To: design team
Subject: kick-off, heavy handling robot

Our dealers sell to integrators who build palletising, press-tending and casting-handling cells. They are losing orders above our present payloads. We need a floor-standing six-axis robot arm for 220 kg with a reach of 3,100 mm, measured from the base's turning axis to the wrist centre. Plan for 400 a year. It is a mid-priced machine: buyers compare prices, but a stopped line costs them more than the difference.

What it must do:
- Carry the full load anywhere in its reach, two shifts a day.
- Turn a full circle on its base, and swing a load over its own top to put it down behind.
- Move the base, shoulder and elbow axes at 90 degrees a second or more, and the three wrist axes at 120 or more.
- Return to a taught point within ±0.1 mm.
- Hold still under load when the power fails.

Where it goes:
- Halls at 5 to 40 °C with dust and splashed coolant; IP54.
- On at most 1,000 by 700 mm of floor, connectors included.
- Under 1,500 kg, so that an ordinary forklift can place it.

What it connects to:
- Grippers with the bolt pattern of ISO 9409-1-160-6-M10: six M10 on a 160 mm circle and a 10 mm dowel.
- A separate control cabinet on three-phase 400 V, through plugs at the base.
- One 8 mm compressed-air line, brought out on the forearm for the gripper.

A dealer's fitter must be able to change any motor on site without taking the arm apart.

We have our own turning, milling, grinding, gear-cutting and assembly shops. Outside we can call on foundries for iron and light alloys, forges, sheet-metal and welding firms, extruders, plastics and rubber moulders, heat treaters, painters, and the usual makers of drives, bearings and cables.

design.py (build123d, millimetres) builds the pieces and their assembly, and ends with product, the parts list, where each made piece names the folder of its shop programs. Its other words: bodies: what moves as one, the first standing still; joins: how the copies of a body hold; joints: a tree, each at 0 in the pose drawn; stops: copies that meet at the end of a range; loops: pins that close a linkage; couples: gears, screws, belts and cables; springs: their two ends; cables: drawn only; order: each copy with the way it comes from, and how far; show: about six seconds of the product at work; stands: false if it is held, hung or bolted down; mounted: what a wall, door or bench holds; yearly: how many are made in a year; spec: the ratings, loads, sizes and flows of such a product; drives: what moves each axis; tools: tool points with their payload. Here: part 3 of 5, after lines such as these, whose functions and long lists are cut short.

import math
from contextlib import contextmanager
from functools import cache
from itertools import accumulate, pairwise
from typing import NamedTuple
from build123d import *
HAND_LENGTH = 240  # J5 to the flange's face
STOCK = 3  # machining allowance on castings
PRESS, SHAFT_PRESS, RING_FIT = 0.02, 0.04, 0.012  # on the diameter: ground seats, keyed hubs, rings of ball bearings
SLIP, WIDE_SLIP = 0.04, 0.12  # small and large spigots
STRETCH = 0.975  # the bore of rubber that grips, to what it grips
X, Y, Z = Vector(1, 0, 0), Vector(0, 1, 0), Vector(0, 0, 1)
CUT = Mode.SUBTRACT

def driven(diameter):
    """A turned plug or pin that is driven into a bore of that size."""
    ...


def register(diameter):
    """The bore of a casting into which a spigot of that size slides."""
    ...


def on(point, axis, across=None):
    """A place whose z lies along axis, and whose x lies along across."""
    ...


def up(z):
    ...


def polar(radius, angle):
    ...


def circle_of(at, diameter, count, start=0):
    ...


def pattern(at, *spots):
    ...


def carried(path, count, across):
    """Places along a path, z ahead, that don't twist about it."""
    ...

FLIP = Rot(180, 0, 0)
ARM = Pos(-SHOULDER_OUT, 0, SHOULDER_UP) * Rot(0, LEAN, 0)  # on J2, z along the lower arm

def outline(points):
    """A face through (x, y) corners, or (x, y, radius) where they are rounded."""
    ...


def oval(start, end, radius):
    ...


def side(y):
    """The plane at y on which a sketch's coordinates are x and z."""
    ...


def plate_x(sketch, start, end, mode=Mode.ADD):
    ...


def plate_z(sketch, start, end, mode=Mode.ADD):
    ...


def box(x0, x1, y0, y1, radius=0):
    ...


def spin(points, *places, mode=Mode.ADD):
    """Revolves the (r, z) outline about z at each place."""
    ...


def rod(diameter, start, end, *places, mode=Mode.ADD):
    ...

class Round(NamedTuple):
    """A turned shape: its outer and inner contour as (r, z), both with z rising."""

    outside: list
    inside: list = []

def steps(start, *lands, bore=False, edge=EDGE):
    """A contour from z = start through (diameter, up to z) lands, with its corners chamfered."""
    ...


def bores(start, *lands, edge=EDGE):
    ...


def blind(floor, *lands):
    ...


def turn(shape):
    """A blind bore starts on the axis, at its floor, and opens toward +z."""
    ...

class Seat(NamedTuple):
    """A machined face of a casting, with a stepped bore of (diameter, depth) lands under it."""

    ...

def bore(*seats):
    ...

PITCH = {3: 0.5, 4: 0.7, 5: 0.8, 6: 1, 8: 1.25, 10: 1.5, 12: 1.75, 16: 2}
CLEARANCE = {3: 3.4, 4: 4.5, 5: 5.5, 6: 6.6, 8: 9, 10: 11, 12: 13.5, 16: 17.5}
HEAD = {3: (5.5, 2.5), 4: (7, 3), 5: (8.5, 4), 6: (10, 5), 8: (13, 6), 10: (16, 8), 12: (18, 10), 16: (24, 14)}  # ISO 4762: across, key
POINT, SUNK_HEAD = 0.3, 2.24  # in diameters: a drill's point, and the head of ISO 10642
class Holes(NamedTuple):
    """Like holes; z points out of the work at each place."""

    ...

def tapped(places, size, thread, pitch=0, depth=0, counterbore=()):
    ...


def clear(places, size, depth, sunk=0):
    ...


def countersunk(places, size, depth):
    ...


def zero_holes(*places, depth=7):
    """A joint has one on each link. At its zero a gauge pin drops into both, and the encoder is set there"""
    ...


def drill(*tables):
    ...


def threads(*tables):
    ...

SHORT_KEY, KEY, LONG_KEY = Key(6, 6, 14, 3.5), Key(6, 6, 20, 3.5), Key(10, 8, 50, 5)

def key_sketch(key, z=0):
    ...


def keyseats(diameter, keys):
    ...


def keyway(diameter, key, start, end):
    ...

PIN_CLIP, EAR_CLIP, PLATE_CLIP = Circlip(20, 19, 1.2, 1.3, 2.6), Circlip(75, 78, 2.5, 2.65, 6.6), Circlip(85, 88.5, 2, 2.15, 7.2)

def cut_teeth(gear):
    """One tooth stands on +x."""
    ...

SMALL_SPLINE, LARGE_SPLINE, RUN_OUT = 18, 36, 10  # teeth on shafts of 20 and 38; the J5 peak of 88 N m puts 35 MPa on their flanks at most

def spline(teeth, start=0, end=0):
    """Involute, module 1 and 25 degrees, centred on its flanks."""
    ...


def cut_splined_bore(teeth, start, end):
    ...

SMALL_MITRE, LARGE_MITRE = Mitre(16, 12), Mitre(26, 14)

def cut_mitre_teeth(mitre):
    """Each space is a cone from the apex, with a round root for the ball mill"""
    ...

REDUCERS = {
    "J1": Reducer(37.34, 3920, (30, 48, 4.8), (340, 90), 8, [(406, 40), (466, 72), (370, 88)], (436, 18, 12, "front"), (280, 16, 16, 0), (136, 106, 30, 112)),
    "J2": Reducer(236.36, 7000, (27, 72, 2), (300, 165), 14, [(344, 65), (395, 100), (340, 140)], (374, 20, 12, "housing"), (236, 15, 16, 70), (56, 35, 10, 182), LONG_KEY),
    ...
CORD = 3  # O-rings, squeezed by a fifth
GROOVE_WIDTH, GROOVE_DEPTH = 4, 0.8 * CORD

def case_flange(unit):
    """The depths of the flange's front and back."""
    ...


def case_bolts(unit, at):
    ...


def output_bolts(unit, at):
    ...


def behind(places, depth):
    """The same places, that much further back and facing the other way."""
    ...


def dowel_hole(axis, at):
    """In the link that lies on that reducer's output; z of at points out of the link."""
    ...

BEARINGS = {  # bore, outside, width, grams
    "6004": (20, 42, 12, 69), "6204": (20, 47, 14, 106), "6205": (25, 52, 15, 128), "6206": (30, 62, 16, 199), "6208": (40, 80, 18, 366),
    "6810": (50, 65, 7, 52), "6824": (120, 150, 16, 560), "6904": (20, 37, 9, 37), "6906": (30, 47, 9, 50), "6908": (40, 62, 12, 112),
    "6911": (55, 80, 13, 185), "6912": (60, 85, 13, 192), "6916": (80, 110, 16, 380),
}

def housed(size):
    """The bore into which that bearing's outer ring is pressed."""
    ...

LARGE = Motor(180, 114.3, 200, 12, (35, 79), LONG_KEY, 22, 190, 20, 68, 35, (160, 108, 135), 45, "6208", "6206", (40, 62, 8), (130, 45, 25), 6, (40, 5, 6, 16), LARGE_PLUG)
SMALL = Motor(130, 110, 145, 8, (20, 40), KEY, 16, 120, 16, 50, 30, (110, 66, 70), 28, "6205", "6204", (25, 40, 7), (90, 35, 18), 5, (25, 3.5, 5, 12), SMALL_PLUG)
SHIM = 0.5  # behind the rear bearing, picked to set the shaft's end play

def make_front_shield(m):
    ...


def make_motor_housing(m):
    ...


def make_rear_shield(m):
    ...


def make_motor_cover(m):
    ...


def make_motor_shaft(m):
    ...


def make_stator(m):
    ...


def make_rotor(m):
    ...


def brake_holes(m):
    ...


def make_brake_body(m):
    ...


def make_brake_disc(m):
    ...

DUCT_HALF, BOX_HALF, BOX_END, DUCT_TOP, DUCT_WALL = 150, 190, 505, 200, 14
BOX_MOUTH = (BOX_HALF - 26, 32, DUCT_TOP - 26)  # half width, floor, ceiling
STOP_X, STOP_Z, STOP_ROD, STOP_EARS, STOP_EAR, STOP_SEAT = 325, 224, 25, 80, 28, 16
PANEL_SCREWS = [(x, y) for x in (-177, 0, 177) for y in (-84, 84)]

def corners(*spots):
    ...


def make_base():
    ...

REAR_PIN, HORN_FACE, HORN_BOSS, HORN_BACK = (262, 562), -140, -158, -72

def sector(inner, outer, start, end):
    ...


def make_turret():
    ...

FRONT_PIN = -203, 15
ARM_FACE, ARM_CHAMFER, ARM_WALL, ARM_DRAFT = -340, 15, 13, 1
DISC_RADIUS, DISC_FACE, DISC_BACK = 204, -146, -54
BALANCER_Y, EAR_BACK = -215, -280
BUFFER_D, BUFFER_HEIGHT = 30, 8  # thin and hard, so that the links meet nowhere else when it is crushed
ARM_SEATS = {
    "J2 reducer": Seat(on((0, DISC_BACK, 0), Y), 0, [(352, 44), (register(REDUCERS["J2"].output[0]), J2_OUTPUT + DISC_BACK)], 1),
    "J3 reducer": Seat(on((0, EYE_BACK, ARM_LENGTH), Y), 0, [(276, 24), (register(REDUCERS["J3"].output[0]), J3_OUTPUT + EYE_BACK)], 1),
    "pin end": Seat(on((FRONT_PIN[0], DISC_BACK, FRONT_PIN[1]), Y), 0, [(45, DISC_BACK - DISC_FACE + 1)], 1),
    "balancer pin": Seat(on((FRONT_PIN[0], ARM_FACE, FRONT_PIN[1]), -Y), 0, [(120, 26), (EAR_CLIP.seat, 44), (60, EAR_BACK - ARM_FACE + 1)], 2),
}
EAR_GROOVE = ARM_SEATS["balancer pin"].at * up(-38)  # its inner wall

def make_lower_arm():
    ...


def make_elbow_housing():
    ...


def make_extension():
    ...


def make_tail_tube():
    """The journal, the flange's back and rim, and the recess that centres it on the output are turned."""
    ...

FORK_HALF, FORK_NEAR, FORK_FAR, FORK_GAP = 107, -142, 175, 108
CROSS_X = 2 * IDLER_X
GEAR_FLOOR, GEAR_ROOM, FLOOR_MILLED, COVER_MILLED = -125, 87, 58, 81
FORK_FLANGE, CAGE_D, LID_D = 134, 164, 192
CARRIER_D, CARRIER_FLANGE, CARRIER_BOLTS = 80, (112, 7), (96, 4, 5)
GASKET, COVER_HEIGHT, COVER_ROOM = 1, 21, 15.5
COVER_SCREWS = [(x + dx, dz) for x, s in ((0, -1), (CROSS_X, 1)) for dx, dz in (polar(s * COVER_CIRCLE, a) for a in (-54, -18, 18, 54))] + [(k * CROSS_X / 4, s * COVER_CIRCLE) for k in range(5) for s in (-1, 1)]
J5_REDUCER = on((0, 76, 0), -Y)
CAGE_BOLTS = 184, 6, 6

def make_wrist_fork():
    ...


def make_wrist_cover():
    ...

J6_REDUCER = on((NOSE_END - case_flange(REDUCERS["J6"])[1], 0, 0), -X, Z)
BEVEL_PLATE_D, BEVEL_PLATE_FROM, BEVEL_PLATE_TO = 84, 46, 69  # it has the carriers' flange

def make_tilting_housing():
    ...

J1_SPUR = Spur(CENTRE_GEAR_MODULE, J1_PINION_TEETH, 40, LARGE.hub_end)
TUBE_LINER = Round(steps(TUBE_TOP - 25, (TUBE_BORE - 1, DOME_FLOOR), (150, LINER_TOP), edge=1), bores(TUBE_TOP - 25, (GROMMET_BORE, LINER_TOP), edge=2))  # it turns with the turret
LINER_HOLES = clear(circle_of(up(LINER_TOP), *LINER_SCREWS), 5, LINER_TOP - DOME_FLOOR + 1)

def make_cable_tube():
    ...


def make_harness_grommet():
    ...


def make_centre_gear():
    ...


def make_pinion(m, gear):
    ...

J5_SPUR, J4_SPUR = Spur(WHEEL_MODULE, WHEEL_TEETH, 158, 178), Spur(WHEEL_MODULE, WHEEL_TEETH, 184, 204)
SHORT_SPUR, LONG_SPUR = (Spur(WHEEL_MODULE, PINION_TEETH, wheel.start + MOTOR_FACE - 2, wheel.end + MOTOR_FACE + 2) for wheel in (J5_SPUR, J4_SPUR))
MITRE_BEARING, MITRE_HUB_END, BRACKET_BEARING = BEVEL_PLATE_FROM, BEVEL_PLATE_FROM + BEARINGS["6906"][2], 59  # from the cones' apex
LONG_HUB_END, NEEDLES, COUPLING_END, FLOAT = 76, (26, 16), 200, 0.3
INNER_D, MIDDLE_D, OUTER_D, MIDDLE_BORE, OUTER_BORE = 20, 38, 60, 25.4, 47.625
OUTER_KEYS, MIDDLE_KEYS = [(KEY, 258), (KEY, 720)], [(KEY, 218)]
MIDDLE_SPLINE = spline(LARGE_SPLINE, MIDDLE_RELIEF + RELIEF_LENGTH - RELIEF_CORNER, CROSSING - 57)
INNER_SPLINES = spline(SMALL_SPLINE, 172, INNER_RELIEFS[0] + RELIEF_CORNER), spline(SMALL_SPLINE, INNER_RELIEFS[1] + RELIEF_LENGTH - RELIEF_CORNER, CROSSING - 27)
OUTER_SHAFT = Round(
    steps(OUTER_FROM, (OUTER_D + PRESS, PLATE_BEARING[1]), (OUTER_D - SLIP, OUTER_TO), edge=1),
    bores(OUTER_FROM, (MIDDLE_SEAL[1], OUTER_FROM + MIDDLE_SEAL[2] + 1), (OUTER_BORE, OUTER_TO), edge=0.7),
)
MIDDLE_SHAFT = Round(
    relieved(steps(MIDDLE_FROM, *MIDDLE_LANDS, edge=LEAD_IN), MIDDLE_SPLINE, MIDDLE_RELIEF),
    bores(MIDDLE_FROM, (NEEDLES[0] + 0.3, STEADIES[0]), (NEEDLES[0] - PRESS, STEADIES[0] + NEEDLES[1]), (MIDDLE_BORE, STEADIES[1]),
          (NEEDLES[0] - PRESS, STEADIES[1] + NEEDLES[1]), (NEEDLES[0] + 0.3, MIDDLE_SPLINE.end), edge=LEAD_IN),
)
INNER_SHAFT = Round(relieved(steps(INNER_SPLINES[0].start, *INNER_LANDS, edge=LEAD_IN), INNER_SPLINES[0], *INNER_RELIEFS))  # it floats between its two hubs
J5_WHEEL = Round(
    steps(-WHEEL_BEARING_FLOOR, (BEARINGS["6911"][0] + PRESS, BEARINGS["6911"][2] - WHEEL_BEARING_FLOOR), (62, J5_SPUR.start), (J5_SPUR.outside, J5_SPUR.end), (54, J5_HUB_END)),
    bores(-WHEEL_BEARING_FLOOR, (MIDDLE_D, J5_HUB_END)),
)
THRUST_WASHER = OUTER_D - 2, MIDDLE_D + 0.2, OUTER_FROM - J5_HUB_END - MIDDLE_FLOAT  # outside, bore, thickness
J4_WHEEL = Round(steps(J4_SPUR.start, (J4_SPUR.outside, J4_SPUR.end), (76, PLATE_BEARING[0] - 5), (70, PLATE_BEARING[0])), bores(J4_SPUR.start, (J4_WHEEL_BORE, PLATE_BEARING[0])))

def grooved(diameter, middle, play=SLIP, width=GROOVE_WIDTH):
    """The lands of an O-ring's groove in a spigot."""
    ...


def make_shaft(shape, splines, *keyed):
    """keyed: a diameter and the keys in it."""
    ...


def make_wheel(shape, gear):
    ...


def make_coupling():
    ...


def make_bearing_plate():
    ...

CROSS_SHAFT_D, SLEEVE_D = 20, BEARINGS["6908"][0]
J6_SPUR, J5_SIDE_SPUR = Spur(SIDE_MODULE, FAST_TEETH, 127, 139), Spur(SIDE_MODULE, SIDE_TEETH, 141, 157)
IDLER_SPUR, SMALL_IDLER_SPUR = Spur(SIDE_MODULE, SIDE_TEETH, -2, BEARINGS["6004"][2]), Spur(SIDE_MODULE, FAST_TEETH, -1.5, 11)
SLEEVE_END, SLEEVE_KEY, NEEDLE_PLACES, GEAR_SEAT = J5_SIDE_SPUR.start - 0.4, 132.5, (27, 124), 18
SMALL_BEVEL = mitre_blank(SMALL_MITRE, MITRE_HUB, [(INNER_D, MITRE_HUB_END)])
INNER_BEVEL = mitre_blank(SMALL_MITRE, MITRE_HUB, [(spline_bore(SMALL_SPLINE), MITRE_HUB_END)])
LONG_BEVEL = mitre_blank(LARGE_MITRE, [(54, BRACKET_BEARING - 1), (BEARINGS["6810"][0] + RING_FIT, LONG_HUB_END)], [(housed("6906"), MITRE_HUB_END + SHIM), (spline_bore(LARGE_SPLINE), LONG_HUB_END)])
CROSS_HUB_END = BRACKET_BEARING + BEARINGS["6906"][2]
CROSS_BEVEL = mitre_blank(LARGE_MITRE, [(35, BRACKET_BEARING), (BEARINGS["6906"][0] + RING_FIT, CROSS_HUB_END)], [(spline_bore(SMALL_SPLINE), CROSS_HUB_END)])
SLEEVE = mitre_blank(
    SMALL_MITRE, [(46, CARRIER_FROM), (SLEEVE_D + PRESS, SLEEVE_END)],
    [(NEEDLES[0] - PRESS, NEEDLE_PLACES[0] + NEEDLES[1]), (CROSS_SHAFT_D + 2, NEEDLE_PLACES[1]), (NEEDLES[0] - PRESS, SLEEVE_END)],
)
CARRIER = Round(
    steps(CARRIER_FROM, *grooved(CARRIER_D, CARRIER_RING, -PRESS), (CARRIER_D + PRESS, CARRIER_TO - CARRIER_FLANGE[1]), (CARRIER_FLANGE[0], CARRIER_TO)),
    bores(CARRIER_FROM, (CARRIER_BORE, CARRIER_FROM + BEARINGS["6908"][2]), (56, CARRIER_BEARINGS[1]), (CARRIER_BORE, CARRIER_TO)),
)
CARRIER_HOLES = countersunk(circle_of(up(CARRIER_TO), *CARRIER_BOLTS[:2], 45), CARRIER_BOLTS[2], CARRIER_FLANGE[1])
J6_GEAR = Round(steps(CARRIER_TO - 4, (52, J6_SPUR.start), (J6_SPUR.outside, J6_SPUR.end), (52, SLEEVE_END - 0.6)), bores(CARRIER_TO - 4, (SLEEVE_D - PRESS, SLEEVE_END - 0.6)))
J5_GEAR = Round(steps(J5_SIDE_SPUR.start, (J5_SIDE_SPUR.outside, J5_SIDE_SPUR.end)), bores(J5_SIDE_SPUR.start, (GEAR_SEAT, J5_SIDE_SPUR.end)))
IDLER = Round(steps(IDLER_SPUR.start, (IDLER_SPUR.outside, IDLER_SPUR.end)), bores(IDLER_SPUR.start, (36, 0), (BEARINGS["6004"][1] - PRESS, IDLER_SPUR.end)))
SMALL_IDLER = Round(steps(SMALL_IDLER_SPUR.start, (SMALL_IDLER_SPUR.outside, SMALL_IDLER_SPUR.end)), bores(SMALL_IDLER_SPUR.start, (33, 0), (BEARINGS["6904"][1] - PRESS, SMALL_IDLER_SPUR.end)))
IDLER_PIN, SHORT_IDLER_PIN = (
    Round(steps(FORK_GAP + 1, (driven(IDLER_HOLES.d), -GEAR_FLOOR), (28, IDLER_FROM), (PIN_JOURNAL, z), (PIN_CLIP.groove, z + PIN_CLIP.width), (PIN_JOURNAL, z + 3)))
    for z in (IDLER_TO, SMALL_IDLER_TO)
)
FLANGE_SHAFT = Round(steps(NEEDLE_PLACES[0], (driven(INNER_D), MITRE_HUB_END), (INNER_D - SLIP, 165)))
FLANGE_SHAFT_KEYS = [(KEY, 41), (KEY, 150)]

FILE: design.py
BEVEL_PLATE = Round(
    steps(BEVEL_PLATE_FROM, (BEVEL_PLATE_D, BEVEL_PLATE_TO - CARRIER_FLANGE[1]), (CARRIER_FLANGE[0], BEVEL_PLATE_TO)),
    bores(BEVEL_PLATE_FROM, (housed("6906"), MITRE_HUB_END + SHIM), (42, BEVEL_PLATE_TO)),
)
BEVEL_PLATE_HOLES = CARRIER_HOLES._replace(places=circle_of(up(BEVEL_PLATE_TO), *CARRIER_BOLTS[:2], 45))
GREASE_WAYS = Holes(circle_of(up(BEVEL_PLATE_TO), 64, 4), 10, BEVEL_PLATE_TO - BEVEL_PLATE_FROM + 1)
LID_FROM, LID_TO = -(FORK_FAR - J5_REDUCER.position.Y), -case_flange(REDUCERS["J5"])[1]  # along the J5 reducer, whose case screws hold it
CHEEK_LID = Round(steps(LID_FROM, (LID_D, LID_TO), edge=1), blind(LID_FROM + 10, (REDUCERS["J5"].output[0] + 2, LID_TO)))
LID_HOLES = clear(behind(case_bolts(REDUCERS["J5"], Location()), -LID_FROM), REDUCERS["J5"].case_bolts[2], LID_TO - LID_FROM, 9)
TILT_SPLINE, CROSS_SPLINE = spline(SMALL_SPLINE, -109, -77), spline(SMALL_SPLINE, -CROSS_HUB_END, -44)  # in the J5 reducer, and in the cross bevel gear
SIDE_GEAR_KEYS = [(SHORT_KEY, 149)]


def cross_shaft_shape(teeth):
    return Round(steps(
        teeth.start, (teeth.outside, teeth.end), (teeth.relief, teeth.end + RUN_OUT), (CROSS_SHAFT_D - SLIP, 18),
        (30, SMALL_MITRE.dish - FLOAT), (CROSS_SHAFT_D, J5_SIDE_SPUR.start), (GEAR_SEAT + 1.5 * PRESS, J5_SIDE_SPUR.end),
    ))


def make_bevel_gear(shape, mitre, splines=0):
    with BuildPart() as gear:
        turn(shape)
        if splines:
            cut_splined_bore(splines, mitre.dish, shape.outside[-1][1])
        else:
            keyway(INNER_D, KEY, mitre.dish, shape.outside[-1][1])
        cut_mitre_teeth(mitre)
    return gear.part


def make_bevel_sleeve():
    with BuildPart() as sleeve:
        turn(SLEEVE)
        keyseats(SLEEVE_D, [(SHORT_KEY, SLEEVE_KEY)])
        cut_mitre_teeth(SMALL_MITRE)
    return sleeve.part


def make_carrier():
    with BuildPart() as carrier:
        turn(CARRIER)
        drill(CARRIER_HOLES)
    return carrier.part


def make_idler(shape, gear):
    with BuildPart() as idler:
        turn(shape)
        cut_teeth(gear)
    return idler.part


def make_round(shape, *holes):
    with BuildPart() as piece:
        turn(shape)
        drill(*holes)
    return piece.part


# The bevel bracket goes in from the far side, and the cartridge into it; z points from the forearm's axis toward the cover.
BRACKET_FACE, BRACKET_FLANGE, BRACKET_SPIGOT, TONGUE_FACE = -FORK_FAR - 2, (200, 10), 28, BRACKET_BEARING - 1
BRACKET_BACK, BRACKET_RIM, BRACKET_RING = BRACKET_FACE - BRACKET_FLANGE[1], BRACKET_FACE + BRACKET_SPIGOT, BRACKET_FACE + 12
CARTRIDGE_D, CARTRIDGE_HEAD, CARTRIDGE_BOLTS, TONGUE_END = 116, (148, 7), (132, 4, 45), 44
CARTRIDGE_RING = BRACKET_BACK + CARTRIDGE_HEAD[1] + 8
BRACKET_COLLAR = Round(
    steps(BRACKET_BACK, (BRACKET_FLANGE[0], BRACKET_FACE), *grooved(CAGE_D, BRACKET_RING, WIDE_SLIP), (CAGE_D - WIDE_SLIP, BRACKET_RIM)),
    bores(BRACKET_BACK, (CARTRIDGE_HEAD[0] + 1, BRACKET_BACK + CARTRIDGE_HEAD[1]), (CARTRIDGE_D, BRACKET_RIM), edge=1),
)
BRACKET_BORE = [*BRACKET_COLLAR.inside[:-2], (CARTRIDGE_D / 2, BRACKET_RIM)]
TONGUE_SEAT = Seat(on((TONGUE_FACE, 0, 0), -X), 80, [(housed("6810"), BEARINGS["6810"][2]), (60, 26)])
BRACKET_HOLES = clear(behind(circle_of(Location(), *CAGE_BOLTS[:2]), -BRACKET_BACK), CAGE_BOLTS[2], BRACKET_FLANGE[1])
CARTRIDGE_HOLES = countersunk(behind(circle_of(Location(), *CARTRIDGE_BOLTS), -BRACKET_BACK), 5, CARTRIDGE_HEAD[1])
CARTRIDGE_THREADS = tapped([at * up(-CARTRIDGE_HEAD[1]) for at in CARTRIDGE_HOLES.places], 5, 10)
CARTRIDGE = Round(
    steps(BRACKET_BACK, (CARTRIDGE_HEAD[0], BRACKET_BACK + CARTRIDGE_HEAD[1]), *grooved(CARTRIDGE_D, CARTRIDGE_RING, WIDE_SLIP), (CARTRIDGE_D - WIDE_SLIP, BRACKET_RIM - 12), (70, -BRACKET_BEARING)),
    blind(-BRACKET_BEARING - 14, (42, -CROSS_HUB_END - SHIM), (housed("6906"), -BRACKET_BEARING)),
)


@cache
def bracket_casting():
    radius, outer, inner = CAGE_D / 2, BRACKET_FLANGE[0] / 2 + STOCK, CARTRIDGE_D / 2 - STOCK
    with BuildPart() as casting:
        plate_z(box(TONGUE_FACE + 2, radius, -46, 46), BRACKET_RIM - 1, TONGUE_END)
        plate_z(sector(62, radius + 1, -70, 70), BRACKET_RIM - 1, -BRACKET_BEARING - 3)
        rod(2 * radius - 6, BRACKET_BACK, 50, mode=Mode.INTERSECT)
        rod(74, -8, STOCK, TONGUE_SEAT.at)
        spin([(inner, BRACKET_BACK - STOCK), (outer, BRACKET_BACK - STOCK), (outer, BRACKET_FACE + STOCK), (radius + STOCK, BRACKET_FACE + STOCK), (radius + STOCK, BRACKET_RIM), (inner, BRACKET_RIM)])
    return casting.part

def make_bevel_bracket():
    with BuildPart() as bracket:
        add(bracket_casting())
        spin([*BRACKET_COLLAR.outside, (120, BRACKET_RIM), (120, BRACKET_BACK - 5), (0, BRACKET_BACK - 5), (0, BRACKET_RIM), *BRACKET_BORE[::-1]], mode=CUT)
        bore(TONGUE_SEAT)
        drill(BRACKET_HOLES, CARTRIDGE_THREADS)
    return bracket.part


# ---------------------------------------------------------------- Tool flange
# It has the circle, threads and pin hole of ISO 9409-1-160-6-M10, and centres a tool in its own recess of 50.
FLANGE_D, FLANGE_FACE, TOOL_CIRCLE, FLANGE_FLAT = 180, HAND_LENGTH + J6_REDUCER.position.X, 160, 89  # the flat on the rim is the zero mark
TOOL_FLANGE = Round(steps(-2, (FLANGE_D, FLANGE_FACE), edge=1.5))
FLANGE_SEATS = {"tool": Seat(up(FLANGE_FACE), 0, [(50, 14)], 1), "reducer": Seat(up(-2) * FLIP, 0, [(register(REDUCERS["J6"].output[0]), 2)], 1)}
FLANGE_SCREW_HOLES = clear(output_bolts(REDUCERS["J6"], up(FLANGE_FACE)), 10, FLANGE_FACE, 11)  # sunk screws into the J6 output
FLANGE_HOLES = FLANGE_SCREW_HOLES, tapped(circle_of(up(FLANGE_FACE), TOOL_CIRCLE, 6), 10, 16, depth=FLANGE_FACE + 2), Holes(circle_of(up(FLANGE_FACE), TOOL_CIRCLE, 1, 30), 10, 14, reamed=True)
FLANGE_HOLES += dowel_hole("J6", FLIP), zero_holes(on((0, -FLANGE_FLAT, FLANGE_FACE / 2), -Y))


def make_tool_flange():
    with BuildPart() as flange:
        turn(TOOL_FLANGE)
        split(bisect_by=side(-FLANGE_FLAT), keep=Keep.BOTTOM)
        bore(*FLANGE_SEATS.values())
        drill(*FLANGE_HOLES)
    return flange.part


# ---------------------------------------------------------------- Balancer: a nitrogen spring that pushes the lower arm upright
# Charged to 150 bar at 20 C with the arm upright (1.4 litres, the hollow rod included). At 80 degrees forward: 215 bar, 53 kN, 9.9 kN m.
# A fast stroke at 45 C peaks at 302 bar; the burst plug opens at 360. The piston only guides: gas and 40 ml of oil for the seals pass it.
REAR_EYE = Vector(REAR_PIN[0], BALANCER_Y, REAR_PIN[1])
BALANCER_SPAN = (ARM * Pos(FRONT_PIN[0], BALANCER_Y, FRONT_PIN[1])).position - REAR_EYE
ROD_END = on(REAR_EYE, BALANCER_SPAN, Y.cross(BALANCER_SPAN))  # z toward the front eye
HEAD_END = ROD_END * up(BALANCER_SPAN.length) * Rot(0, 180, 0)  # z toward the rear eye
EYE_D, EYE_HALF, NECK_D, NECK_END = 100, 55, 60, 80
ROD_D, ROD_BORE, ROD_FLOOR, ROD_TO, PISTON_LENGTH, STUD, STUD_LENGTH = 56, 40, 106, 400, 28, (24, 2), 28
BARREL_D, BARREL_BORE, BARREL_FROM, BARREL_TO, BARREL_THREAD, THREAD_LENGTH = 88.9, 76.5, 104, 440, (80, 2), 22
RELIEF, SEAL_SPIGOT, COLLAR_D, CUFF, GLAND_NECK, PISTON_PILOT, PISTON_THREAD = 4, 15, 88, 15, 72, (52, 8), (50, 1.5)
ROD_SEAL, WIPER, BAND, BACK_UP = (ROD_D, 66, 7), (ROD_D, 64, 4), (1.5, 10), 1.4  # a guide band's thickness and width
HEAD_TO, GLAND_FROM, GLAND_TO = BARREL_FROM + THREAD_LENGTH + SEAL_SPIGOT, BARREL_TO - THREAD_LENGTH - SEAL_SPIGOT, BARREL_TO + 10 + CUFF
HEAD_RING, GLAND_RING, VALVE_AT, HEAD_FLOOR, ROD_TIP = HEAD_TO - 7, GLAND_FROM + 7, NECK_END + 12, HEAD_TO - 32, ROD_TO + PISTON_LENGTH
STUD_LANDS = (STUD[0], NECK_END - RELIEF), (STUD[0] - 3, NECK_END)
PILOT_END, PISTON_BAND = ROD_TO + PISTON_PILOT[1], ROD_TO + 9
ROD = Round(steps(
    NECK_END - STUD_LENGTH, *STUD_LANDS, (ROD_D - SLIP, ROD_TO), (PISTON_PILOT[0] - SLIP, PILOT_END - 1), (PISTON_THREAD[0] - 2.3, PILOT_END + 3), (PISTON_THREAD[0], ROD_TIP), edge=0.8,
))
ROD_ROOM = Holes([up(ROD_TIP)], ROD_BORE, ROD_TIP - ROD_FLOOR)
PISTON = Round(
    steps(ROD_TO, (BARREL_BORE - 0.6, PISTON_BAND), (BARREL_BORE - 2 * BAND[0] - SLIP, PISTON_BAND + BAND[1] + 0.3), (BARREL_BORE - 0.6, ROD_TIP)),
    bores(ROD_TO, (PISTON_PILOT[0], PILOT_END), (PISTON_THREAD[0], ROD_TIP), edge=0),
)
PISTON_HOLES = Holes(circle_of(up(ROD_TIP), 62, 6), 4, PISTON_LENGTH + 1)
BARREL = Round(
    steps(BARREL_FROM, (BARREL_D, BARREL_TO)),
    bores(BARREL_FROM, (BARREL_THREAD[0], BARREL_FROM + THREAD_LENGTH), (BARREL_THREAD[0] + 0.6, BARREL_FROM + THREAD_LENGTH + RELIEF),
          (BARREL_BORE, BARREL_TO - THREAD_LENGTH - RELIEF), (BARREL_THREAD[0] + 0.6, BARREL_TO - THREAD_LENGTH), (BARREL_THREAD[0], BARREL_TO)),
)
BALANCER_HEAD = Round(steps(
    NECK_END - STUD_LENGTH, *STUD_LANDS, (COLLAR_D, BARREL_FROM), (BARREL_THREAD[0] - 3, BARREL_FROM + RELIEF), (BARREL_THREAD[0], BARREL_FROM + THREAD_LENGTH),
    *grooved(BARREL_BORE, HEAD_RING, width=GROOVE_WIDTH + BACK_UP), (BARREL_BORE - SLIP, HEAD_TO),
), blind(HEAD_FLOOR, (56, HEAD_TO)))
VALVE_HOLES = tapped([Rot(0, 0, angle) * on((COLLAR_D / 2, 0, VALVE_AT), X) for angle in (0, 180)], 10, 13.5, pitch=1, depth=27, counterbore=(16, 2))  # for the valve and the burst plug
HEAD_HOLES = VALVE_HOLES, Holes(circle_of(up(HEAD_FLOOR), 42, 2), 4, HEAD_FLOOR - VALVE_AT)
# From the gas outward the gland holds a guide band, two seals with grease between them, a second band and a wiper, each in a closed groove.
GLAND_BANDS, GLAND_SEALS, WIPER_AT = (GLAND_FROM + 3, GLAND_FROM + 39), (GLAND_FROM + 16, GLAND_FROM + 28), GLAND_TO - 8
GLAND_GROOVES = sorted([*[(z, ROD_D + 2 * BAND[0], BAND[1] + 0.3) for z in GLAND_BANDS], *[(z, ROD_SEAL[1], ROD_SEAL[2] + 1) for z in GLAND_SEALS], (WIPER_AT, WIPER[1], WIPER[2] + 0.2)])
GLAND = Round(
    steps(GLAND_FROM, *grooved(BARREL_BORE, GLAND_RING, width=GROOVE_WIDTH + BACK_UP), (BARREL_BORE - SLIP, BARREL_TO - THREAD_LENGTH), (BARREL_THREAD[0], BARREL_TO - RELIEF),
          (BARREL_THREAD[0] - 3, BARREL_TO), (COLLAR_D, GLAND_TO - CUFF), (GLAND_NECK, GLAND_TO)),
    bores(GLAND_FROM, *(land for z, d, width in GLAND_GROOVES for land in ((ROD_D + 0.3, z), (d, z + width))), (ROD_D + 0.3, GLAND_TO), edge=0),
)
# Both eyes turn on spherical bearings, which follow the horn as it gives, and slide onto their pins.
SPHERICAL = 50, 75, 35, 28, 66  # GE50: bore, outside, widths of the inner and the outer ring, sphere
EYE_BORE = SPHERICAL[1] - SHAFT_PRESS
EYE_SEATS = {
    "bearing": Seat(on((0, -EYE_HALF, 0), -Y), EYE_D + 6, [(EYE_BORE, EYE_HALF + SPHERICAL[3] / 2)]),
    "pin": Seat(on((0, EYE_HALF, 0), Y), EYE_D + 6, [(68, EYE_HALF - SPHERICAL[3] / 2 + 1)]),
    "neck": Seat(up(NECK_END), NECK_D + 6),
}
EYE_HOLES = tapped([up(NECK_END)], STUD[0], STUD_LENGTH + 3, pitch=STUD[1], depth=STUD_LENGTH + 7)
PIN_BEARING, PIN_SHOULDER = (-BALANCER_Y - SPHERICAL[2] / 2, -BALANCER_Y + SPHERICAL[2] / 2), 56
FRONT_CAP_AT, FRONT_PIN_SEAT = (-ARM_FACE - depth for _, depth in ARM_SEATS["balancer pin"].lands[:2])
FRONT_PIN_END = -EAR_GROOVE.position.Y - 0.2
FRONT_PIVOT = Round(steps(86, (45 - SLIP, 150), (SPHERICAL[0] - SLIP, PIN_BEARING[1]), (PIN_SHOULDER, -EAR_BACK - 2), (60 - SLIP, FRONT_PIN_SEAT), (EAR_CLIP.seat - 1, FRONT_PIN_END), edge=1))
PIN_SLEEVE = Round(steps(0.5 - DISC_FACE, (PIN_SHOULDER, PIN_BEARING[0])), bores(0.5 - DISC_FACE, (SPHERICAL[0] + 0.1, PIN_BEARING[0]), edge=1))  # keeps the front bearing against the pin's shoulder
REAR_PIN_HEAD, REAR_PIN_END = -HORN_BOSS - 67, PIN_BEARING[1] - 0.5
REAR_PIVOT = Round(steps(REAR_PIN_HEAD - 6, (70, REAR_PIN_HEAD), (driven(60), -HORN_BOSS + 2), (PIN_SHOULDER, PIN_BEARING[0]), (SPHERICAL[0] - SLIP, REAR_PIN_END), edge=1))
FRONT_PIN_HOLE, REAR_PIN_HOLE = (tapped([up(z)], 12, 23) for z in (FRONT_PIN_END, REAR_PIN_END))  # for a puller, and for the keeper's screw
KEEPER = Round(steps(0, (PIN_SHOULDER + 2, 10)), bores(0, (CLEARANCE[12], 10)))  # clamps the rear bearing on its pin
PIVOT_CAP = Round(steps(-8, (EYE_BORE + 0.1, 0), (EYE_D, 14), edge=1))
BELLOWS_D, BELLOWS_WALL, FOLDS = 84, 1.5, 14
BELLOWS_TO = BALANCER_SPAN.length - GLAND_TO + CUFF


@cache
def eye_casting():
    with BuildPart() as casting:
        rod(EYE_D, -EYE_HALF - STOCK, EYE_HALF + STOCK, on((0, 0, 0), Y))
        rod(NECK_D, 0, NECK_END + STOCK)
        fillet(casting.edges(Select.NEW), 5)
        rod(60, -70, 70, on((0, 0, 0), Y), mode=CUT)
    return casting.part


def make_balancer_eye():
    with BuildPart() as eye:
        add(eye_casting())
        bore(*EYE_SEATS.values())
        drill(EYE_HOLES)
    return eye.part


def make_bellows():
    first, last = NECK_END + 1, BELLOWS_TO - CUFF - 1
    folds = [((BELLOWS_D if k % 2 else NECK_D + 10) / 2, first + (last - first) * k / (2 * FOLDS)) for k in range(2 * FOLDS)] + [(GLAND_NECK / 2 + 3, last)]
    outside = [(NECK_D / 2 + 5, NECK_END - CUFF), *folds, (GLAND_NECK / 2 + 3, BELLOWS_TO)]
    rear, front = STRETCH * NECK_D / 2, STRETCH * GLAND_NECK / 2
    inside = [(rear, NECK_END - CUFF), (rear, first - 1), *[(r - 1.5 * BELLOWS_WALL, z) for r, z in folds[:-1]], (front, last), (front, BELLOWS_TO)]
    with BuildPart() as bellows:
        turn(Round(outside, inside))
        rod(3, NECK_D / 2, BELLOWS_D, on((0, 0, folds[2][1]), X), mode=CUT)  # breather
    return bellows.part


# ---------------------------------------------------------------- J1 stop: the turret's lug pushes it aside, which allows the full turn
# The drive's peak of 29 kN puts 13 MPa on a pad and 480 on the bar. A pad takes a run-in at teaching speed; a faster one bends the bar, which is then changed.
SLIDER, FINGER, STOP_PAD = (32, 22, 22), (10, 38), 15  # half sizes of its foot; its finger's half width and top
STOP_BAR = Round(steps(-STOP_EARS - STOP_SEAT, (STOP_ROD - SLIP, STOP_EARS + 2), (driven(STOP_ROD), STOP_EARS + STOP_EAR), edge=1))
SLIDER_HOLE = Holes([on((0, SLIDER[1], 0), Y)], STOP_ROD, 2 * SLIDER[1] + 1, reamed=True)


def make_stop_slider():
    with BuildPart() as slider:
        plate_z(box(-SLIDER[0], SLIDER[0], -SLIDER[1], SLIDER[1], 2), -SLIDER[2], SLIDER[2])
        plate_z(box(-SLIDER[0], SLIDER[0], -FINGER[0], FINGER[0], 2), SLIDER[2], FINGER[1])
        drill(SLIDER_HOLE)
    return slider.part


def make_stop_ring():
    with BuildPart() as pad:
        plate_z(box(-SLIDER[0], SLIDER[0], -SLIDER[2], SLIDER[2], 4), 0, STOP_PAD)
        rod(STRETCH * STOP_ROD, -1, STOP_PAD + 1, mode=CUT)
    return pad.part


# ---------------------------------------------------------------- Plates, gaskets and the battery board
SHEET, TAPPED_SHEET, CONDUIT_D, CLAMP_HEIGHT, CLAMP_REACH, SHORT_REACH = 3.04, 6.35, 45, 32, 75, 48
CONDUIT_BORE, RIB_PITCH, RIB_DEPTH, GUIDE_BORE = 38, 9, 2, 46
SQUEEZE = 1.2  # of flat gaskets: free over fitted thickness


class Plate(NamedTuple):
    """Cut from sheet: its outline, windows, plain holes as (x, y, diameter), and tapped ones."""

    rim: list
    windows: list = []
    holes: list = []
    tapped: tuple = ()
    thickness: float = SHEET


def rectangle(x0, x1, y0, y1, radius):
    return [(x0, y0, radius), (x1, y0, radius), (x1, y1, radius), (x0, y1, radius)]


def through_sheet(spots, size, pitch=0):
    return tapped(pattern(up(TAPPED_SHEET), *spots), size, TAPPED_SHEET + 2 * (pitch or PITCH[size]), pitch)


BRACKET_SCREWS, TURRET_CLAMPS = [(-15, 0), (15, 0)], [(56, 62), (130, 62)]
CONNECTORS, SCREW_SPANS = [(-85, 28), (45, 28), (55, -36)], (130, 83, 103)  # bulkhead housings 24 B, 10 B and 16 B
CONNECTOR_SCREWS = {span: corners((span / 2, 16)) for span in SCREW_SPANS}
EARTH_AT, LOCK_WASHER = (130, -40), 0.7
AIR_AT, SERVICE_AIR, AIR_THREAD = (130, 28), (61, -24), (13.16, 1.337)  # G1/4
CELLS, HOLDER_PEGS = [(-38, 10.5), (-38, -10.5)], [(2.75, 6), (49.23, -6)]  # Keystone 2460 holders for size AA, from their plus pins
BOARD_AT, BOARD, BOARD_SCREWS, BOARD_PLUG, STANDOFF = (-60, -36), (100, 60, 1.6), corners((45, 25)), (36, -12), (4.2, 14)
CLAMP_PLATE, SHORT_PLATE = (Plate(rectangle(-28, 28, -14, reach + 22, 5), holes=[*[(*p, CLEARANCE[8]) for p in BRACKET_SCREWS], (0, reach, CLEARANCE[6])]) for reach in (CLAMP_REACH, SHORT_REACH))
TURRET_PLATE = Plate(
    [(-28, -16, 4), (28, -16, 4), (34, 22, 4), (78, 22, 4), (78, 40, 4), (154, 40, 4), (154, 98, 4), (106, 98, 4), (106, 78, 4), (78, 78, 4), (78, 98, 4), (30, 98, 4), (22, 18, 4), (-28, 18, 4)],
    holes=[*[(*p, CLEARANCE[8]) for p in BRACKET_SCREWS], *[(*p, CLEARANCE[6]) for p in TURRET_CLAMPS]],
)
SERVICE_PLATE = Plate(rectangle(-13, 76, -37, 39, 4), holes=[(0, -18, CLEARANCE[6]), (0, 18, CLEARANCE[6]), (39, 11, 34)], tapped=(through_sheet([SERVICE_AIR], *AIR_THREAD),), thickness=TAPPED_SHEET)
PANEL_RIM = rectangle(-BOX_HALF, BOX_HALF, -96, 96, 5)
CONNECTOR_PANEL = Plate(
    PANEL_RIM, [rectangle(x - span / 2 + 11.5, x + span / 2 - 11.5, y - 17.5, y + 17.5, 2) for (x, y), span in zip(CONNECTORS, SCREW_SPANS)],
    [*[(*p, CLEARANCE[6]) for p in PANEL_SCREWS], (*EARTH_AT, 6), *[(BOARD_AT[0] + x, BOARD_AT[1] + y, STANDOFF[0]) for x, y in BOARD_SCREWS]],
    (through_sheet([(a + x, b + y) for (a, b), span in zip(CONNECTORS, SCREW_SPANS) for x, y in CONNECTOR_SCREWS[span]], 4), through_sheet([AIR_AT], *AIR_THREAD)),
    TAPPED_SHEET,
)
PANEL_GASKET = Plate(PANEL_RIM, [rectangle(-BOX_MOUTH[0], BOX_MOUTH[0], -72, 72, 10)], [(*p, CLEARANCE[6]) for p in PANEL_SCREWS], thickness=SQUEEZE * GASKET)


def make_plate(plate):
    with BuildPart() as sheet:
        plate_z(outline(plate.rim), 0, plate.thickness)
        for window in plate.windows:
            plate_z(outline(window), -1, plate.thickness + 1, CUT)
        for x, y, d in plate.holes:
            rod(d, -1, plate.thickness + 1, Pos(x, y, 0), mode=CUT)
        drill(*plate.tapped)
    return sheet.part


def make_cover_gasket():
    with BuildPart() as gasket:
        plate_z(oval((0, 0), (CROSS_X, 0), FORK_HALF - 0.5), 0, SQUEEZE * GASKET)
        plate_z(oval((0, 0), (CROSS_X, 0), GEAR_ROOM), -1, 3, CUT)
        rod(CLEARANCE[6], -1, 3, *pattern(Location(), *COVER_SCREWS), mode=CUT)
    return gasket.part


def make_battery_board():
    with BuildPart() as board:
        plate_z(box(-BOARD[0] / 2, BOARD[0] / 2, -BOARD[1] / 2, BOARD[1] / 2), 0, BOARD[2])
        rod(3.2, -1, 3, *pattern(Location(), *BOARD_SCREWS), mode=CUT)
        rod(2.64, -1, 3, *[Pos(x, y) * Pos(peg) for x, y in CELLS for peg in HOLDER_PEGS], mode=CUT)
    return board.part


# ---------------------------------------------------------------- Standard parts
def hexagon(across):
    return outline([polar(across / math.sqrt(3), 60 * k) for k in range(6)])


def make_screw(size, length):
    (head, key), tip = HEAD[size], min(0.6, 0.12 * size)
    with BuildPart() as screw:
        spin([(0, -length), (size / 2 - tip, -length), (size / 2, tip - length), (size / 2, 0), (head / 2, 0), (head / 2, 0.9 * size), (head / 2 - 0.09 * size, size), (0, size)])
        plate_z(hexagon(key), 0.45 * size, size, CUT)
    return screw.part


def make_sunk_screw(size, length):
    r, head = size / 2, SUNK_HEAD * size / 2
    with BuildPart() as screw:
        spin([(0, -length), (0.8 * r, -length), (r, 0.2 * r - length), (r, r - head), (head, 0), (0, 0)])
        plate_z(hexagon(size - 2), -0.44 * size, 0, CUT)
    return screw.part


def make_taper_plug():
    with BuildPart() as plug:
        turn(Round(steps(-8, (10, 0))))
        plate_z(hexagon(5), -4, 0, CUT)
    return plug.part


def make_valve():
    with BuildPart() as plug:
        turn(Round(steps(-8, (10, -1.5), (8.4, 0), (14, 3))))
        plate_z(hexagon(5), -2, 3, CUT)
    return plug.part


def make_nut():
    with BuildPart() as nut:
        plate_z(hexagon(10), 0, 5.2)
        spin([(3, 0), (5, 0), (6.2, 1), (6.2, 4.2), (5, 5.2), (3, 5.2)], mode=Mode.INTERSECT)
    return nut.part


def make_key(key):
    with BuildPart() as bar:
        plate_z(Rot(0, 0, 90) * key_sketch(key), 0, key.height)
        chamfer(bar.edges().group_by(Axis.Z)[0] + bar.edges().group_by(Axis.Z)[-1], key.width / 20)
    return bar.part


def ring(outside, inside, width, edge=0):
    return Round(steps(0, (outside, width), edge=edge), bores(0, (inside, width), edge=edge))


def make_bearing_ring(size, outer):
    """The outer ring carries the balls and the two seals, which stand back from the faces."""
    inside, outside, width, _ = BEARINGS[size]
    a, b, c, d = (inside / 2 + (outside - inside) / 2 * k for k in (0, 0.32, 0.68, 1))
    track = [(b, 0.3 * width), (b - 0.3 * (b - a), 0.4 * width), (b - 0.3 * (b - a), 0.6 * width), (b, 0.7 * width)]
    with BuildPart() as half:
        if outer:
            spin([(b + 0.05, 0.4), (c, 0.4), (c, 0), (d - 0.3, 0), (d, 0.3), (d, width - 0.3), (d - 0.3, width), (c, width), (c, width - 0.4), (b + 0.05, width - 0.4), *[(r + 0.05, z) for r, z in track[::-1]]])
        else:
            spin([(a + 0.3, 0), (b, 0), *track, (b, width), (a + 0.3, width), (a, width - 0.3), (a, 0.3)])
    return half.part


def make_shaft_seal(inside, outside, width):
    r, room = inside / 2, (outside + 0.3 - inside) / 2  # DIN 3760: its rubber case is that much over its bore
    case = [(0.93, 0), (1, 0.1), (1, 0.9), (0.93, 1), (0.76, 1), (0.72, 0.28)]
    lip = [(0.3, 0.28), (0.36, 0.88), (0.23, 0.95), (-0.02, 0.72), (0.2, 0.28), (0.22, 0)]
    with BuildPart() as seal:
        spin([*[(r + a * room, b * width) for a, b in case], *[(r + a * width, b * width) for a, b in lip]])
    return seal.part


def make_rod_seal(inside, outside, height):
    lips = [(0.5, 0.55), (0.3, 1), (0.12, 1), (-0.02, 0.82), (0.05, 0.4), (0.07, 0), (0.93, 0), (0.95, 0.4), (1, 0.7), (1, 0.85), (0.88, 1), (0.7, 1)]
    with BuildPart() as seal:
        spin([((inside + a * (outside - inside)) / 2, b * height) for a, b in lips])
    return seal.part


def make_o_ring(inside):
    with BuildPart() as o_ring:
        Torus((inside + CORD) / 2, CORD / 2)
    return o_ring.part


def make_circlip(clip):
    r, out, gap = clip.groove / 2, math.copysign(1, clip.seat - clip.groove), clip.seat / 11
    with BuildPart() as ring_:
        rod(2 * max(r, r + out * clip.depth), 0, clip.thickness)
        rod(2 * min(r, r + out * clip.depth), -1, clip.width, mode=CUT)
        plate_z(sector(*sorted((r + out * clip.depth / 2, r + out * 1.25 * clip.depth)), -24, 24), 0, clip.thickness)
        plate_z(box(0, clip.seat, -gap, gap), -1, clip.width, CUT)
    return ring_.part


def make_spherical_ring(outer):
    inside, outside, inner_width, outer_width, sphere = SPHERICAL
    with BuildPart() as half:
        if outer:
            turn(Round(steps(-outer_width / 2, (outside, outer_width / 2))))
            Sphere(sphere / 2 + PRESS, mode=CUT)
        else:
            turn(Round(steps(-inner_width / 2, (outside, inner_width / 2)), bores(-inner_width / 2, (inside, inner_width / 2))))
            Sphere(sphere / 2, mode=Mode.INTERSECT)
    return half.part


def make_band_clamp():
    r = NECK_D / 2 + 4.8
    with BuildPart() as band:
        turn(ring(2 * r + 1.6, 2 * r, 9))
        plate_z(box(r + 0.4, r + 8, -10, 10, 2), 0, 9)
    return band.part


PLUG_SEAT, STRAIGHT_PLUG = 5, 42
BUFFER = Round(steps(-12, (8, 0), (BUFFER_D, BUFFER_HEIGHT), edge=1))
ENCODER_SOCKET = Round(steps(-5, (12, 0), (16, PLUG_SEAT), (12, 13)))
AIR_FITTING = Round(steps(-7, (AIR_THREAD[0], 0), (16, 5.5), (14, 21)), bores(-7, (8.2, 21)))


def make_power_socket(plug):
    return make_round(Round(steps(-8, (plug.mount, 0), (plug.thread[0] + 3, PLUG_SEAT), (plug.thread[0], 16))))


def make_power_plug(plug):
    r = plug.nut / 2 - 1.5
    with BuildPart() as body:
        turn(Round(steps(PLUG_SEAT, (plug.nut, 19), (2 * r, plug.elbow + r), edge=1.5)))
        spin([(0, 0), (r - 2, 0), (r - 2, 0.6 * plug.reach), (r - 1, 0.6 * plug.reach + 1), (r - 1, plug.reach - 2), (r - 4, plug.reach), (0, plug.reach)], on((0, 0, plug.elbow), -X))
        rod(plug.thread[0], 0, 17, mode=CUT)
    return body.part


def make_encoder_plug():
    with BuildPart() as plug:
        turn(Round(steps(PLUG_SEAT, (16, 18), (14, 34), (10, STRAIGHT_PLUG))))
        rod(12, 0, 14, mode=CUT)
    return plug.part


def make_connector(span):
    half = span / 2
    with BuildPart() as connector:
        plate_z(box(-half - 5, half + 5, -21.5, 21.5, 4), 0, 4)
        plate_z(box(5 - half, half - 5, -21, 21, 4), 4, 29)
        plate_z(box(13 - half, half - 13, -16.5, 16.5, 1), -16, 0)
        plate_z(outline([(9.5 - half, -17), (half - 9.5, -17), (half - 9.5, 11), (half - 15.5, 17), (9.5 - half, 17)]), 14, 30, CUT)  # one cut corner keys the plug
        drill(clear(pattern(up(4), *CONNECTOR_SCREWS[span]), 4, 4))
    return connector.part


CLAMP_HOLE, SLIT = tapped([FLIP], 6, 8.5, depth=8.5), 2
CLAMP_SCREW, RING_SCREW = on((8, 0, CLAMP_HEIGHT + 31), X), on((4, 26.8, 0), X)  # across the slits


def pinch_thread(at):
    return tapped([at * up(-at.position.X - SLIT / 2)], 4, 11, depth=11)


def make_conduit_clamp():
    centre = on((0, 0, CLAMP_HEIGHT), Y)
    with BuildPart() as clamp:
        spin([(0, -14), (28, -14), (28, -8), (26.5, -7), (26.5, 7), (28, 8), (28, 14), (0, 14)], centre)
        plate_z(box(-20, 20, -13, 13, 3), 0, CLAMP_HEIGHT - 10)
        plate_x(box(-6.5, 6.5, CLAMP_HEIGHT, CLAMP_SCREW.position.Z + 5, 3), -10, CLAMP_SCREW.position.X)
        rod(CONDUIT_D, -15, 15, centre, mode=CUT)
        rod(6, -1, CLAMP_HOLE.thread, mode=CUT)
        plate_z(box(-SLIT / 2, SLIT / 2, -15, 15), CLAMP_HEIGHT, 3 * CLAMP_HEIGHT, CUT)
        drill(pinch_thread(CLAMP_SCREW), clear([CLAMP_SCREW], 4, CLAMP_SCREW.position.X))
    return clamp.part


def make_conduit_guide():
    """Its bore is smooth, with rounded mouths, so that the conduit's ribs glide through it."""
    r = GUIDE_BORE / 2
    with BuildPart() as guide:
        spin([(0, -14), (29, -14), (29, -8), (28, -7), (28, 7), (29, 8), (29, 14), (0, 14)], on((0, 0, CLAMP_HEIGHT), Y))
        plate_z(box(-20, 20, -13, 13, 3), 0, CLAMP_HEIGHT - 10)
        spin([(0, -15), (r + 4, -15), (r, -9, 8), (r, 9, 8), (r + 4, 15), (0, 15)], on((0, 0, CLAMP_HEIGHT), Y), mode=CUT)
        rod(6, -1, CLAMP_HOLE.thread - 0.5, mode=CUT)
    return guide.part


def make_wear_ring():
    with BuildPart() as ball:
        Sphere(32, rotation=(0, 0, -90))
        rod(CONDUIT_D, -40, 40, mode=CUT)
        plate_z(box(-SLIT / 2, SLIT / 2, 0, 40), -40, 40, CUT)
        drill(pinch_thread(RING_SCREW), Holes([RING_SCREW * up(20)], CLEARANCE[4], 20 + RING_SCREW.position.X, counterbore=(7.4, 20)))
    return ball.part


def make_conduit(path):
    """Corrugated outside, along its path as it lies in the clamps."""
    planes = [Plane(at) for at in carried(path, 2 * round(path.length / RIB_PITCH), X + Y)]
    with BuildPart() as conduit:
        add(Solid.make_loft([Wire.make_circle(CONDUIT_D / 2 - RIB_DEPTH * (k % 2), plane) for k, plane in enumerate(planes)], ruled=True))
        add(Solid.sweep(Face(Wire.make_circle(CONDUIT_BORE / 2, planes[0])), path), mode=CUT)
    return conduit.part


# ---------------------------------------------------------------- Parts list
YELLOW, BLACK, BRIGHT = "#f2b01e paint", "black paint", "bright steel"
IRON, CAST_ALLOY, ALLOY, GEAR_STEEL, SHAFT_STEEL, SHEET_STEEL = "ductile iron", "aluminium A356", "aluminium 6061-T6", "case-hardening steel 16MnCr5", "alloy steel 42CrMo4", "mild steel S235"
PIECES, MAKERS = {}, {}


def made(name, material, finish, make, *sizes, threads=()):
    PIECES[name] = {"folder": name.lower().replace(" ", "_"), "material": material, "finish": finish} | ({"threads": threads} if threads else {})
    MAKERS[name] = make, sizes


def bought(name, sold_as, make, *sizes, **facts):
    PIECES[name] = {"bought": sold_as, **facts}
    MAKERS[name] = make, sizes
    return name


def thread(male, d, pitch, start, end):
    return {"male": male, "d": d, "pitch": pitch, "from": [0, 0, start], "to": [0, 0, end]}


made("Base", IRON, YELLOW, make_base)
made("Turret", IRON, YELLOW, make_turret)
made("Lower arm", IRON, YELLOW, make_lower_arm)
made("Elbow housing", IRON, YELLOW, make_elbow_housing)
made("Extension", CAST_ALLOY, YELLOW, make_extension)
made("Tail tube", IRON, BRIGHT, make_tail_tube)
made("Wrist fork", CAST_ALLOY, YELLOW, make_wrist_fork)
made("Wrist cover", CAST_ALLOY, YELLOW, make_wrist_cover)
made("Tilting housing", IRON, YELLOW, make_tilting_housing)
made("Bevel bracket", CAST_ALLOY, YELLOW, make_bevel_bracket)
made("Bevel cartridge", ALLOY, YELLOW, make_round, CARTRIDGE, CARTRIDGE_HOLES)
made("Cheek lid", ALLOY, YELLOW, make_round, CHEEK_LID, LID_HOLES)
made("Tool flange", SHAFT_STEEL, "blackened steel", make_tool_flange)
made("Cable tube", "steel C45", BRIGHT, make_cable_tube)
made("Tube liner", "acetal (POM)", "black plastic", make_round, TUBE_LINER, LINER_HOLES)
made("Harness grommet", "rubber NBR", "black rubber", make_harness_grommet)
made("Centre gear", GEAR_STEEL, BRIGHT, make_centre_gear)
made("J1 pinion", GEAR_STEEL, BRIGHT, make_pinion, LARGE, J1_SPUR)
made("J4 pinion", GEAR_STEEL, BRIGHT, make_pinion, SMALL, LONG_SPUR)
made("J5 pinion", GEAR_STEEL, BRIGHT, make_pinion, SMALL, SHORT_SPUR)
made("J4 wheel", GEAR_STEEL, BRIGHT, make_wheel, J4_WHEEL, J4_SPUR)
made("J5 wheel", GEAR_STEEL, BRIGHT, make_wheel, J5_WHEEL, J5_SPUR)
made("J5 side gear", GEAR_STEEL, BRIGHT, make_wheel, J5_GEAR, J5_SIDE_SPUR)
made("J6 side gear", GEAR_STEEL, BRIGHT, make_wheel, J6_GEAR, J6_SPUR)

made("Idler gear", GEAR_STEEL, BRIGHT, make_idler, IDLER, IDLER_SPUR)
made("Small idler gear", GEAR_STEEL, BRIGHT, make_idler, SMALL_IDLER, SMALL_IDLER_SPUR)
made("Small bevel gear", GEAR_STEEL, BRIGHT, make_bevel_gear, SMALL_BEVEL, SMALL_MITRE)
made("Inner bevel gear", GEAR_STEEL, BRIGHT, make_bevel_gear, INNER_BEVEL, SMALL_MITRE, SMALL_SPLINE)
made("Long bevel gear", GEAR_STEEL, BRIGHT, make_bevel_gear, LONG_BEVEL, LARGE_MITRE, LARGE_SPLINE)
made("Cross bevel gear", GEAR_STEEL, BRIGHT, make_bevel_gear, CROSS_BEVEL, LARGE_MITRE, SMALL_SPLINE)
made("Bevel gear sleeve", GEAR_STEEL, BRIGHT, make_bevel_sleeve)
made("Tilt shaft", GEAR_STEEL, BRIGHT, make_shaft, cross_shaft_shape(TILT_SPLINE), [TILT_SPLINE], (GEAR_SEAT, SIDE_GEAR_KEYS))
made("Cross shaft", GEAR_STEEL, BRIGHT, make_shaft, cross_shaft_shape(CROSS_SPLINE), [CROSS_SPLINE], (GEAR_SEAT, SIDE_GEAR_KEYS))
made("Outer shaft", SHAFT_STEEL, BRIGHT, make_shaft, OUTER_SHAFT, [], (OUTER_D, OUTER_KEYS))
made("Middle shaft", SHAFT_STEEL, BRIGHT, make_shaft, MIDDLE_SHAFT, [MIDDLE_SPLINE], (MIDDLE_D, MIDDLE_KEYS))
made("Inner shaft", SHAFT_STEEL, BRIGHT, make_shaft, INNER_SHAFT, INNER_SPLINES)
made("Flange shaft", SHAFT_STEEL, BRIGHT, make_shaft, FLANGE_SHAFT, [], (INNER_D, FLANGE_SHAFT_KEYS))
made("Coupling", SHAFT_STEEL, BRIGHT, make_coupling)
made("Thrust washer", "phosphor bronze", "bronze", make_round, ring(*THRUST_WASHER))
made("Idler pin", SHAFT_STEEL, BRIGHT, make_round, IDLER_PIN)
made("Short idler pin", SHAFT_STEEL, BRIGHT, make_round, SHORT_IDLER_PIN)
made("Bearing carrier", "steel C45", BRIGHT, make_carrier)
made("Bearing plate", ALLOY, "aluminium", make_bearing_plate)
made("Bevel plate", ALLOY, "aluminium", make_round, BEVEL_PLATE, BEVEL_PLATE_HOLES, GREASE_WAYS)
STUD_THREAD = thread(True, *STUD, NECK_END - STUD_LENGTH, NECK_END - RELIEF)
made("Balancer eye", IRON, BLACK, make_balancer_eye, threads=threads(EYE_HOLES))
made("Balancer rod", SHAFT_STEEL, "chrome", make_round, ROD, ROD_ROOM, threads=[STUD_THREAD, thread(True, *PISTON_THREAD, PILOT_END + 3, ROD_TIP)])
made("Balancer piston", "cast iron", BRIGHT, make_round, PISTON, PISTON_HOLES, threads=[thread(False, *PISTON_THREAD, PILOT_END, ROD_TIP)])
made("Balancer barrel", SHAFT_STEEL, BLACK, make_round, BARREL, threads=[thread(False, *BARREL_THREAD, z, z + THREAD_LENGTH) for z in (BARREL_FROM, BARREL_TO - THREAD_LENGTH)])
made("Balancer head", "steel C45", BLACK, make_round, BALANCER_HEAD, *HEAD_HOLES, threads=[STUD_THREAD, thread(True, *BARREL_THREAD, BARREL_FROM + RELIEF, BARREL_FROM + THREAD_LENGTH)])
made("Balancer gland", IRON, BLACK, make_round, GLAND, threads=[thread(True, *BARREL_THREAD, BARREL_TO - THREAD_LENGTH, BARREL_TO - RELIEF)])
made("Front pivot pin", SHAFT_STEEL, BRIGHT, make_round, FRONT_PIVOT, FRONT_PIN_HOLE)
made("Rear pivot pin", SHAFT_STEEL, BRIGHT, make_round, REAR_PIVOT, REAR_PIN_HOLE)
made("Pin sleeve", "steel C45", "blackened steel", make_round, PIN_SLEEVE)
made("Keeper", "steel C45", "blackened steel", make_round, KEEPER)
made("Pivot cap", ALLOY, BLACK, make_round, PIVOT_CAP)
made("Stop bar", SHAFT_STEEL, "blackened steel", make_round, STOP_BAR)
made("Stop slider", "steel C45", "blackened steel", make_stop_slider)
made("Clamp plate", SHEET_STEEL, BLACK, make_plate, CLAMP_PLATE)
made("Short clamp plate", SHEET_STEEL, BLACK, make_plate, SHORT_PLATE)
made("Turret plate", SHEET_STEEL, BLACK, make_plate, TURRET_PLATE)
made("Service plate", SHEET_STEEL, "zinc steel", make_plate, SERVICE_PLATE, threads=threads(*SERVICE_PLATE.tapped))
made("Connector panel", SHEET_STEEL, YELLOW, make_plate, CONNECTOR_PANEL, threads=threads(*CONNECTOR_PANEL.tapped))
made("Panel gasket", "rubber NBR", "black rubber", make_plate, PANEL_GASKET)
made("Cover gasket", "rubber NBR", "black rubber", make_cover_gasket)
made("Battery board", "FR4", "green", make_battery_board)

MOTORS = {LARGE: ("Large", 35, 72, 100, (12000, 7000, 3900, 450)), SMALL: ("Small", 12, 36, 22, (3500, 1300, 1500, 170))}  # N m rated, peak and of the brake; grams of stator, rotor, brake and disc
for m, (size, rated, _, holds, grams) in MOTORS.items():
    made(f"{size} front shield", ALLOY, BLACK, make_front_shield, m)
    made(f"{size} motor housing", "aluminium 6063-T6", BLACK, make_motor_housing, m)
    made(f"{size} rear shield", ALLOY, BLACK, make_rear_shield, m)
    made(f"{size} motor cover", CAST_ALLOY, BLACK, make_motor_cover, m)
    made(f"{size} motor shaft", SHAFT_STEEL, BRIGHT, make_motor_shaft, m)
    kit = f"frameless servo motor {m.stator[0]} x {m.stator[2]}, 400 V, {rated} N m, {round(rated * 0.21, 1)} kW, to 4000 rpm, with thermistor"
    brake = f"permanent-magnet holding brake {m.brake[0]} x {m.brake[1]}, released by 24 V, {holds} N m"
    bought(f"{size} stator", kit, make_stator, m, material="laminated steel and copper", finish="copper", grams=grams[0])
    bought(f"{size} rotor", kit, make_rotor, m, material="steel and magnets", finish="dark grey paint", grams=grams[1])
    bought(f"{size} brake", brake, make_brake_body, m, material="steel", finish="zinc steel", grams=grams[2], threads=threads(*brake_holes(m)))
    bought(f"{size} brake disc", brake, make_brake_disc, m, material="steel", finish=BRIGHT, grams=grams[3])
    (outside, thickness, bolt, _), seat = m.end_washer, BEARINGS[m.rear_bearing][1]
    washer = Round(steps(0, (outside, thickness))), countersunk([up(thickness)], bolt, thickness)
    bought(f"{size} end washer", f"countersunk shaft end washer {outside} x {thickness} for M{bolt}", make_round, *washer, material="steel", finish="blackened steel", grams=round(0.0058 * outside**2 * thickness))
    plug, kind = m.plug, f"M{m.plug.thread[0]}, 8 poles, 630 V {m.plug.amperes} A"
    bought(f"{plug.name} socket", f"keyed motor socket {kind}", make_power_socket, plug, material="brass", finish="nickel", grams=round(0.095 * plug.thread[0] ** 2, -1), threads=[thread(True, plug.mount, 1.5, 0, -8), thread(True, *plug.thread, PLUG_SEAT, 16)])
    bought(f"{plug.name} plug", f"keyed angled motor plug {kind}", make_power_plug, plug, material="zinc", finish=BLACK, grams=round(0.26 * plug.thread[0] ** 2, -1), threads=[thread(False, *plug.thread, PLUG_SEAT, 17)])
    inside = seat - (12 if m is LARGE else 10)
    bought(f"{size} shim", f"shim ring DIN 988, {inside} x {seat} x {SHIM}", make_round, ring(seat - 0.2, inside, SHIM), material="spring steel", finish=BRIGHT, grams=3)
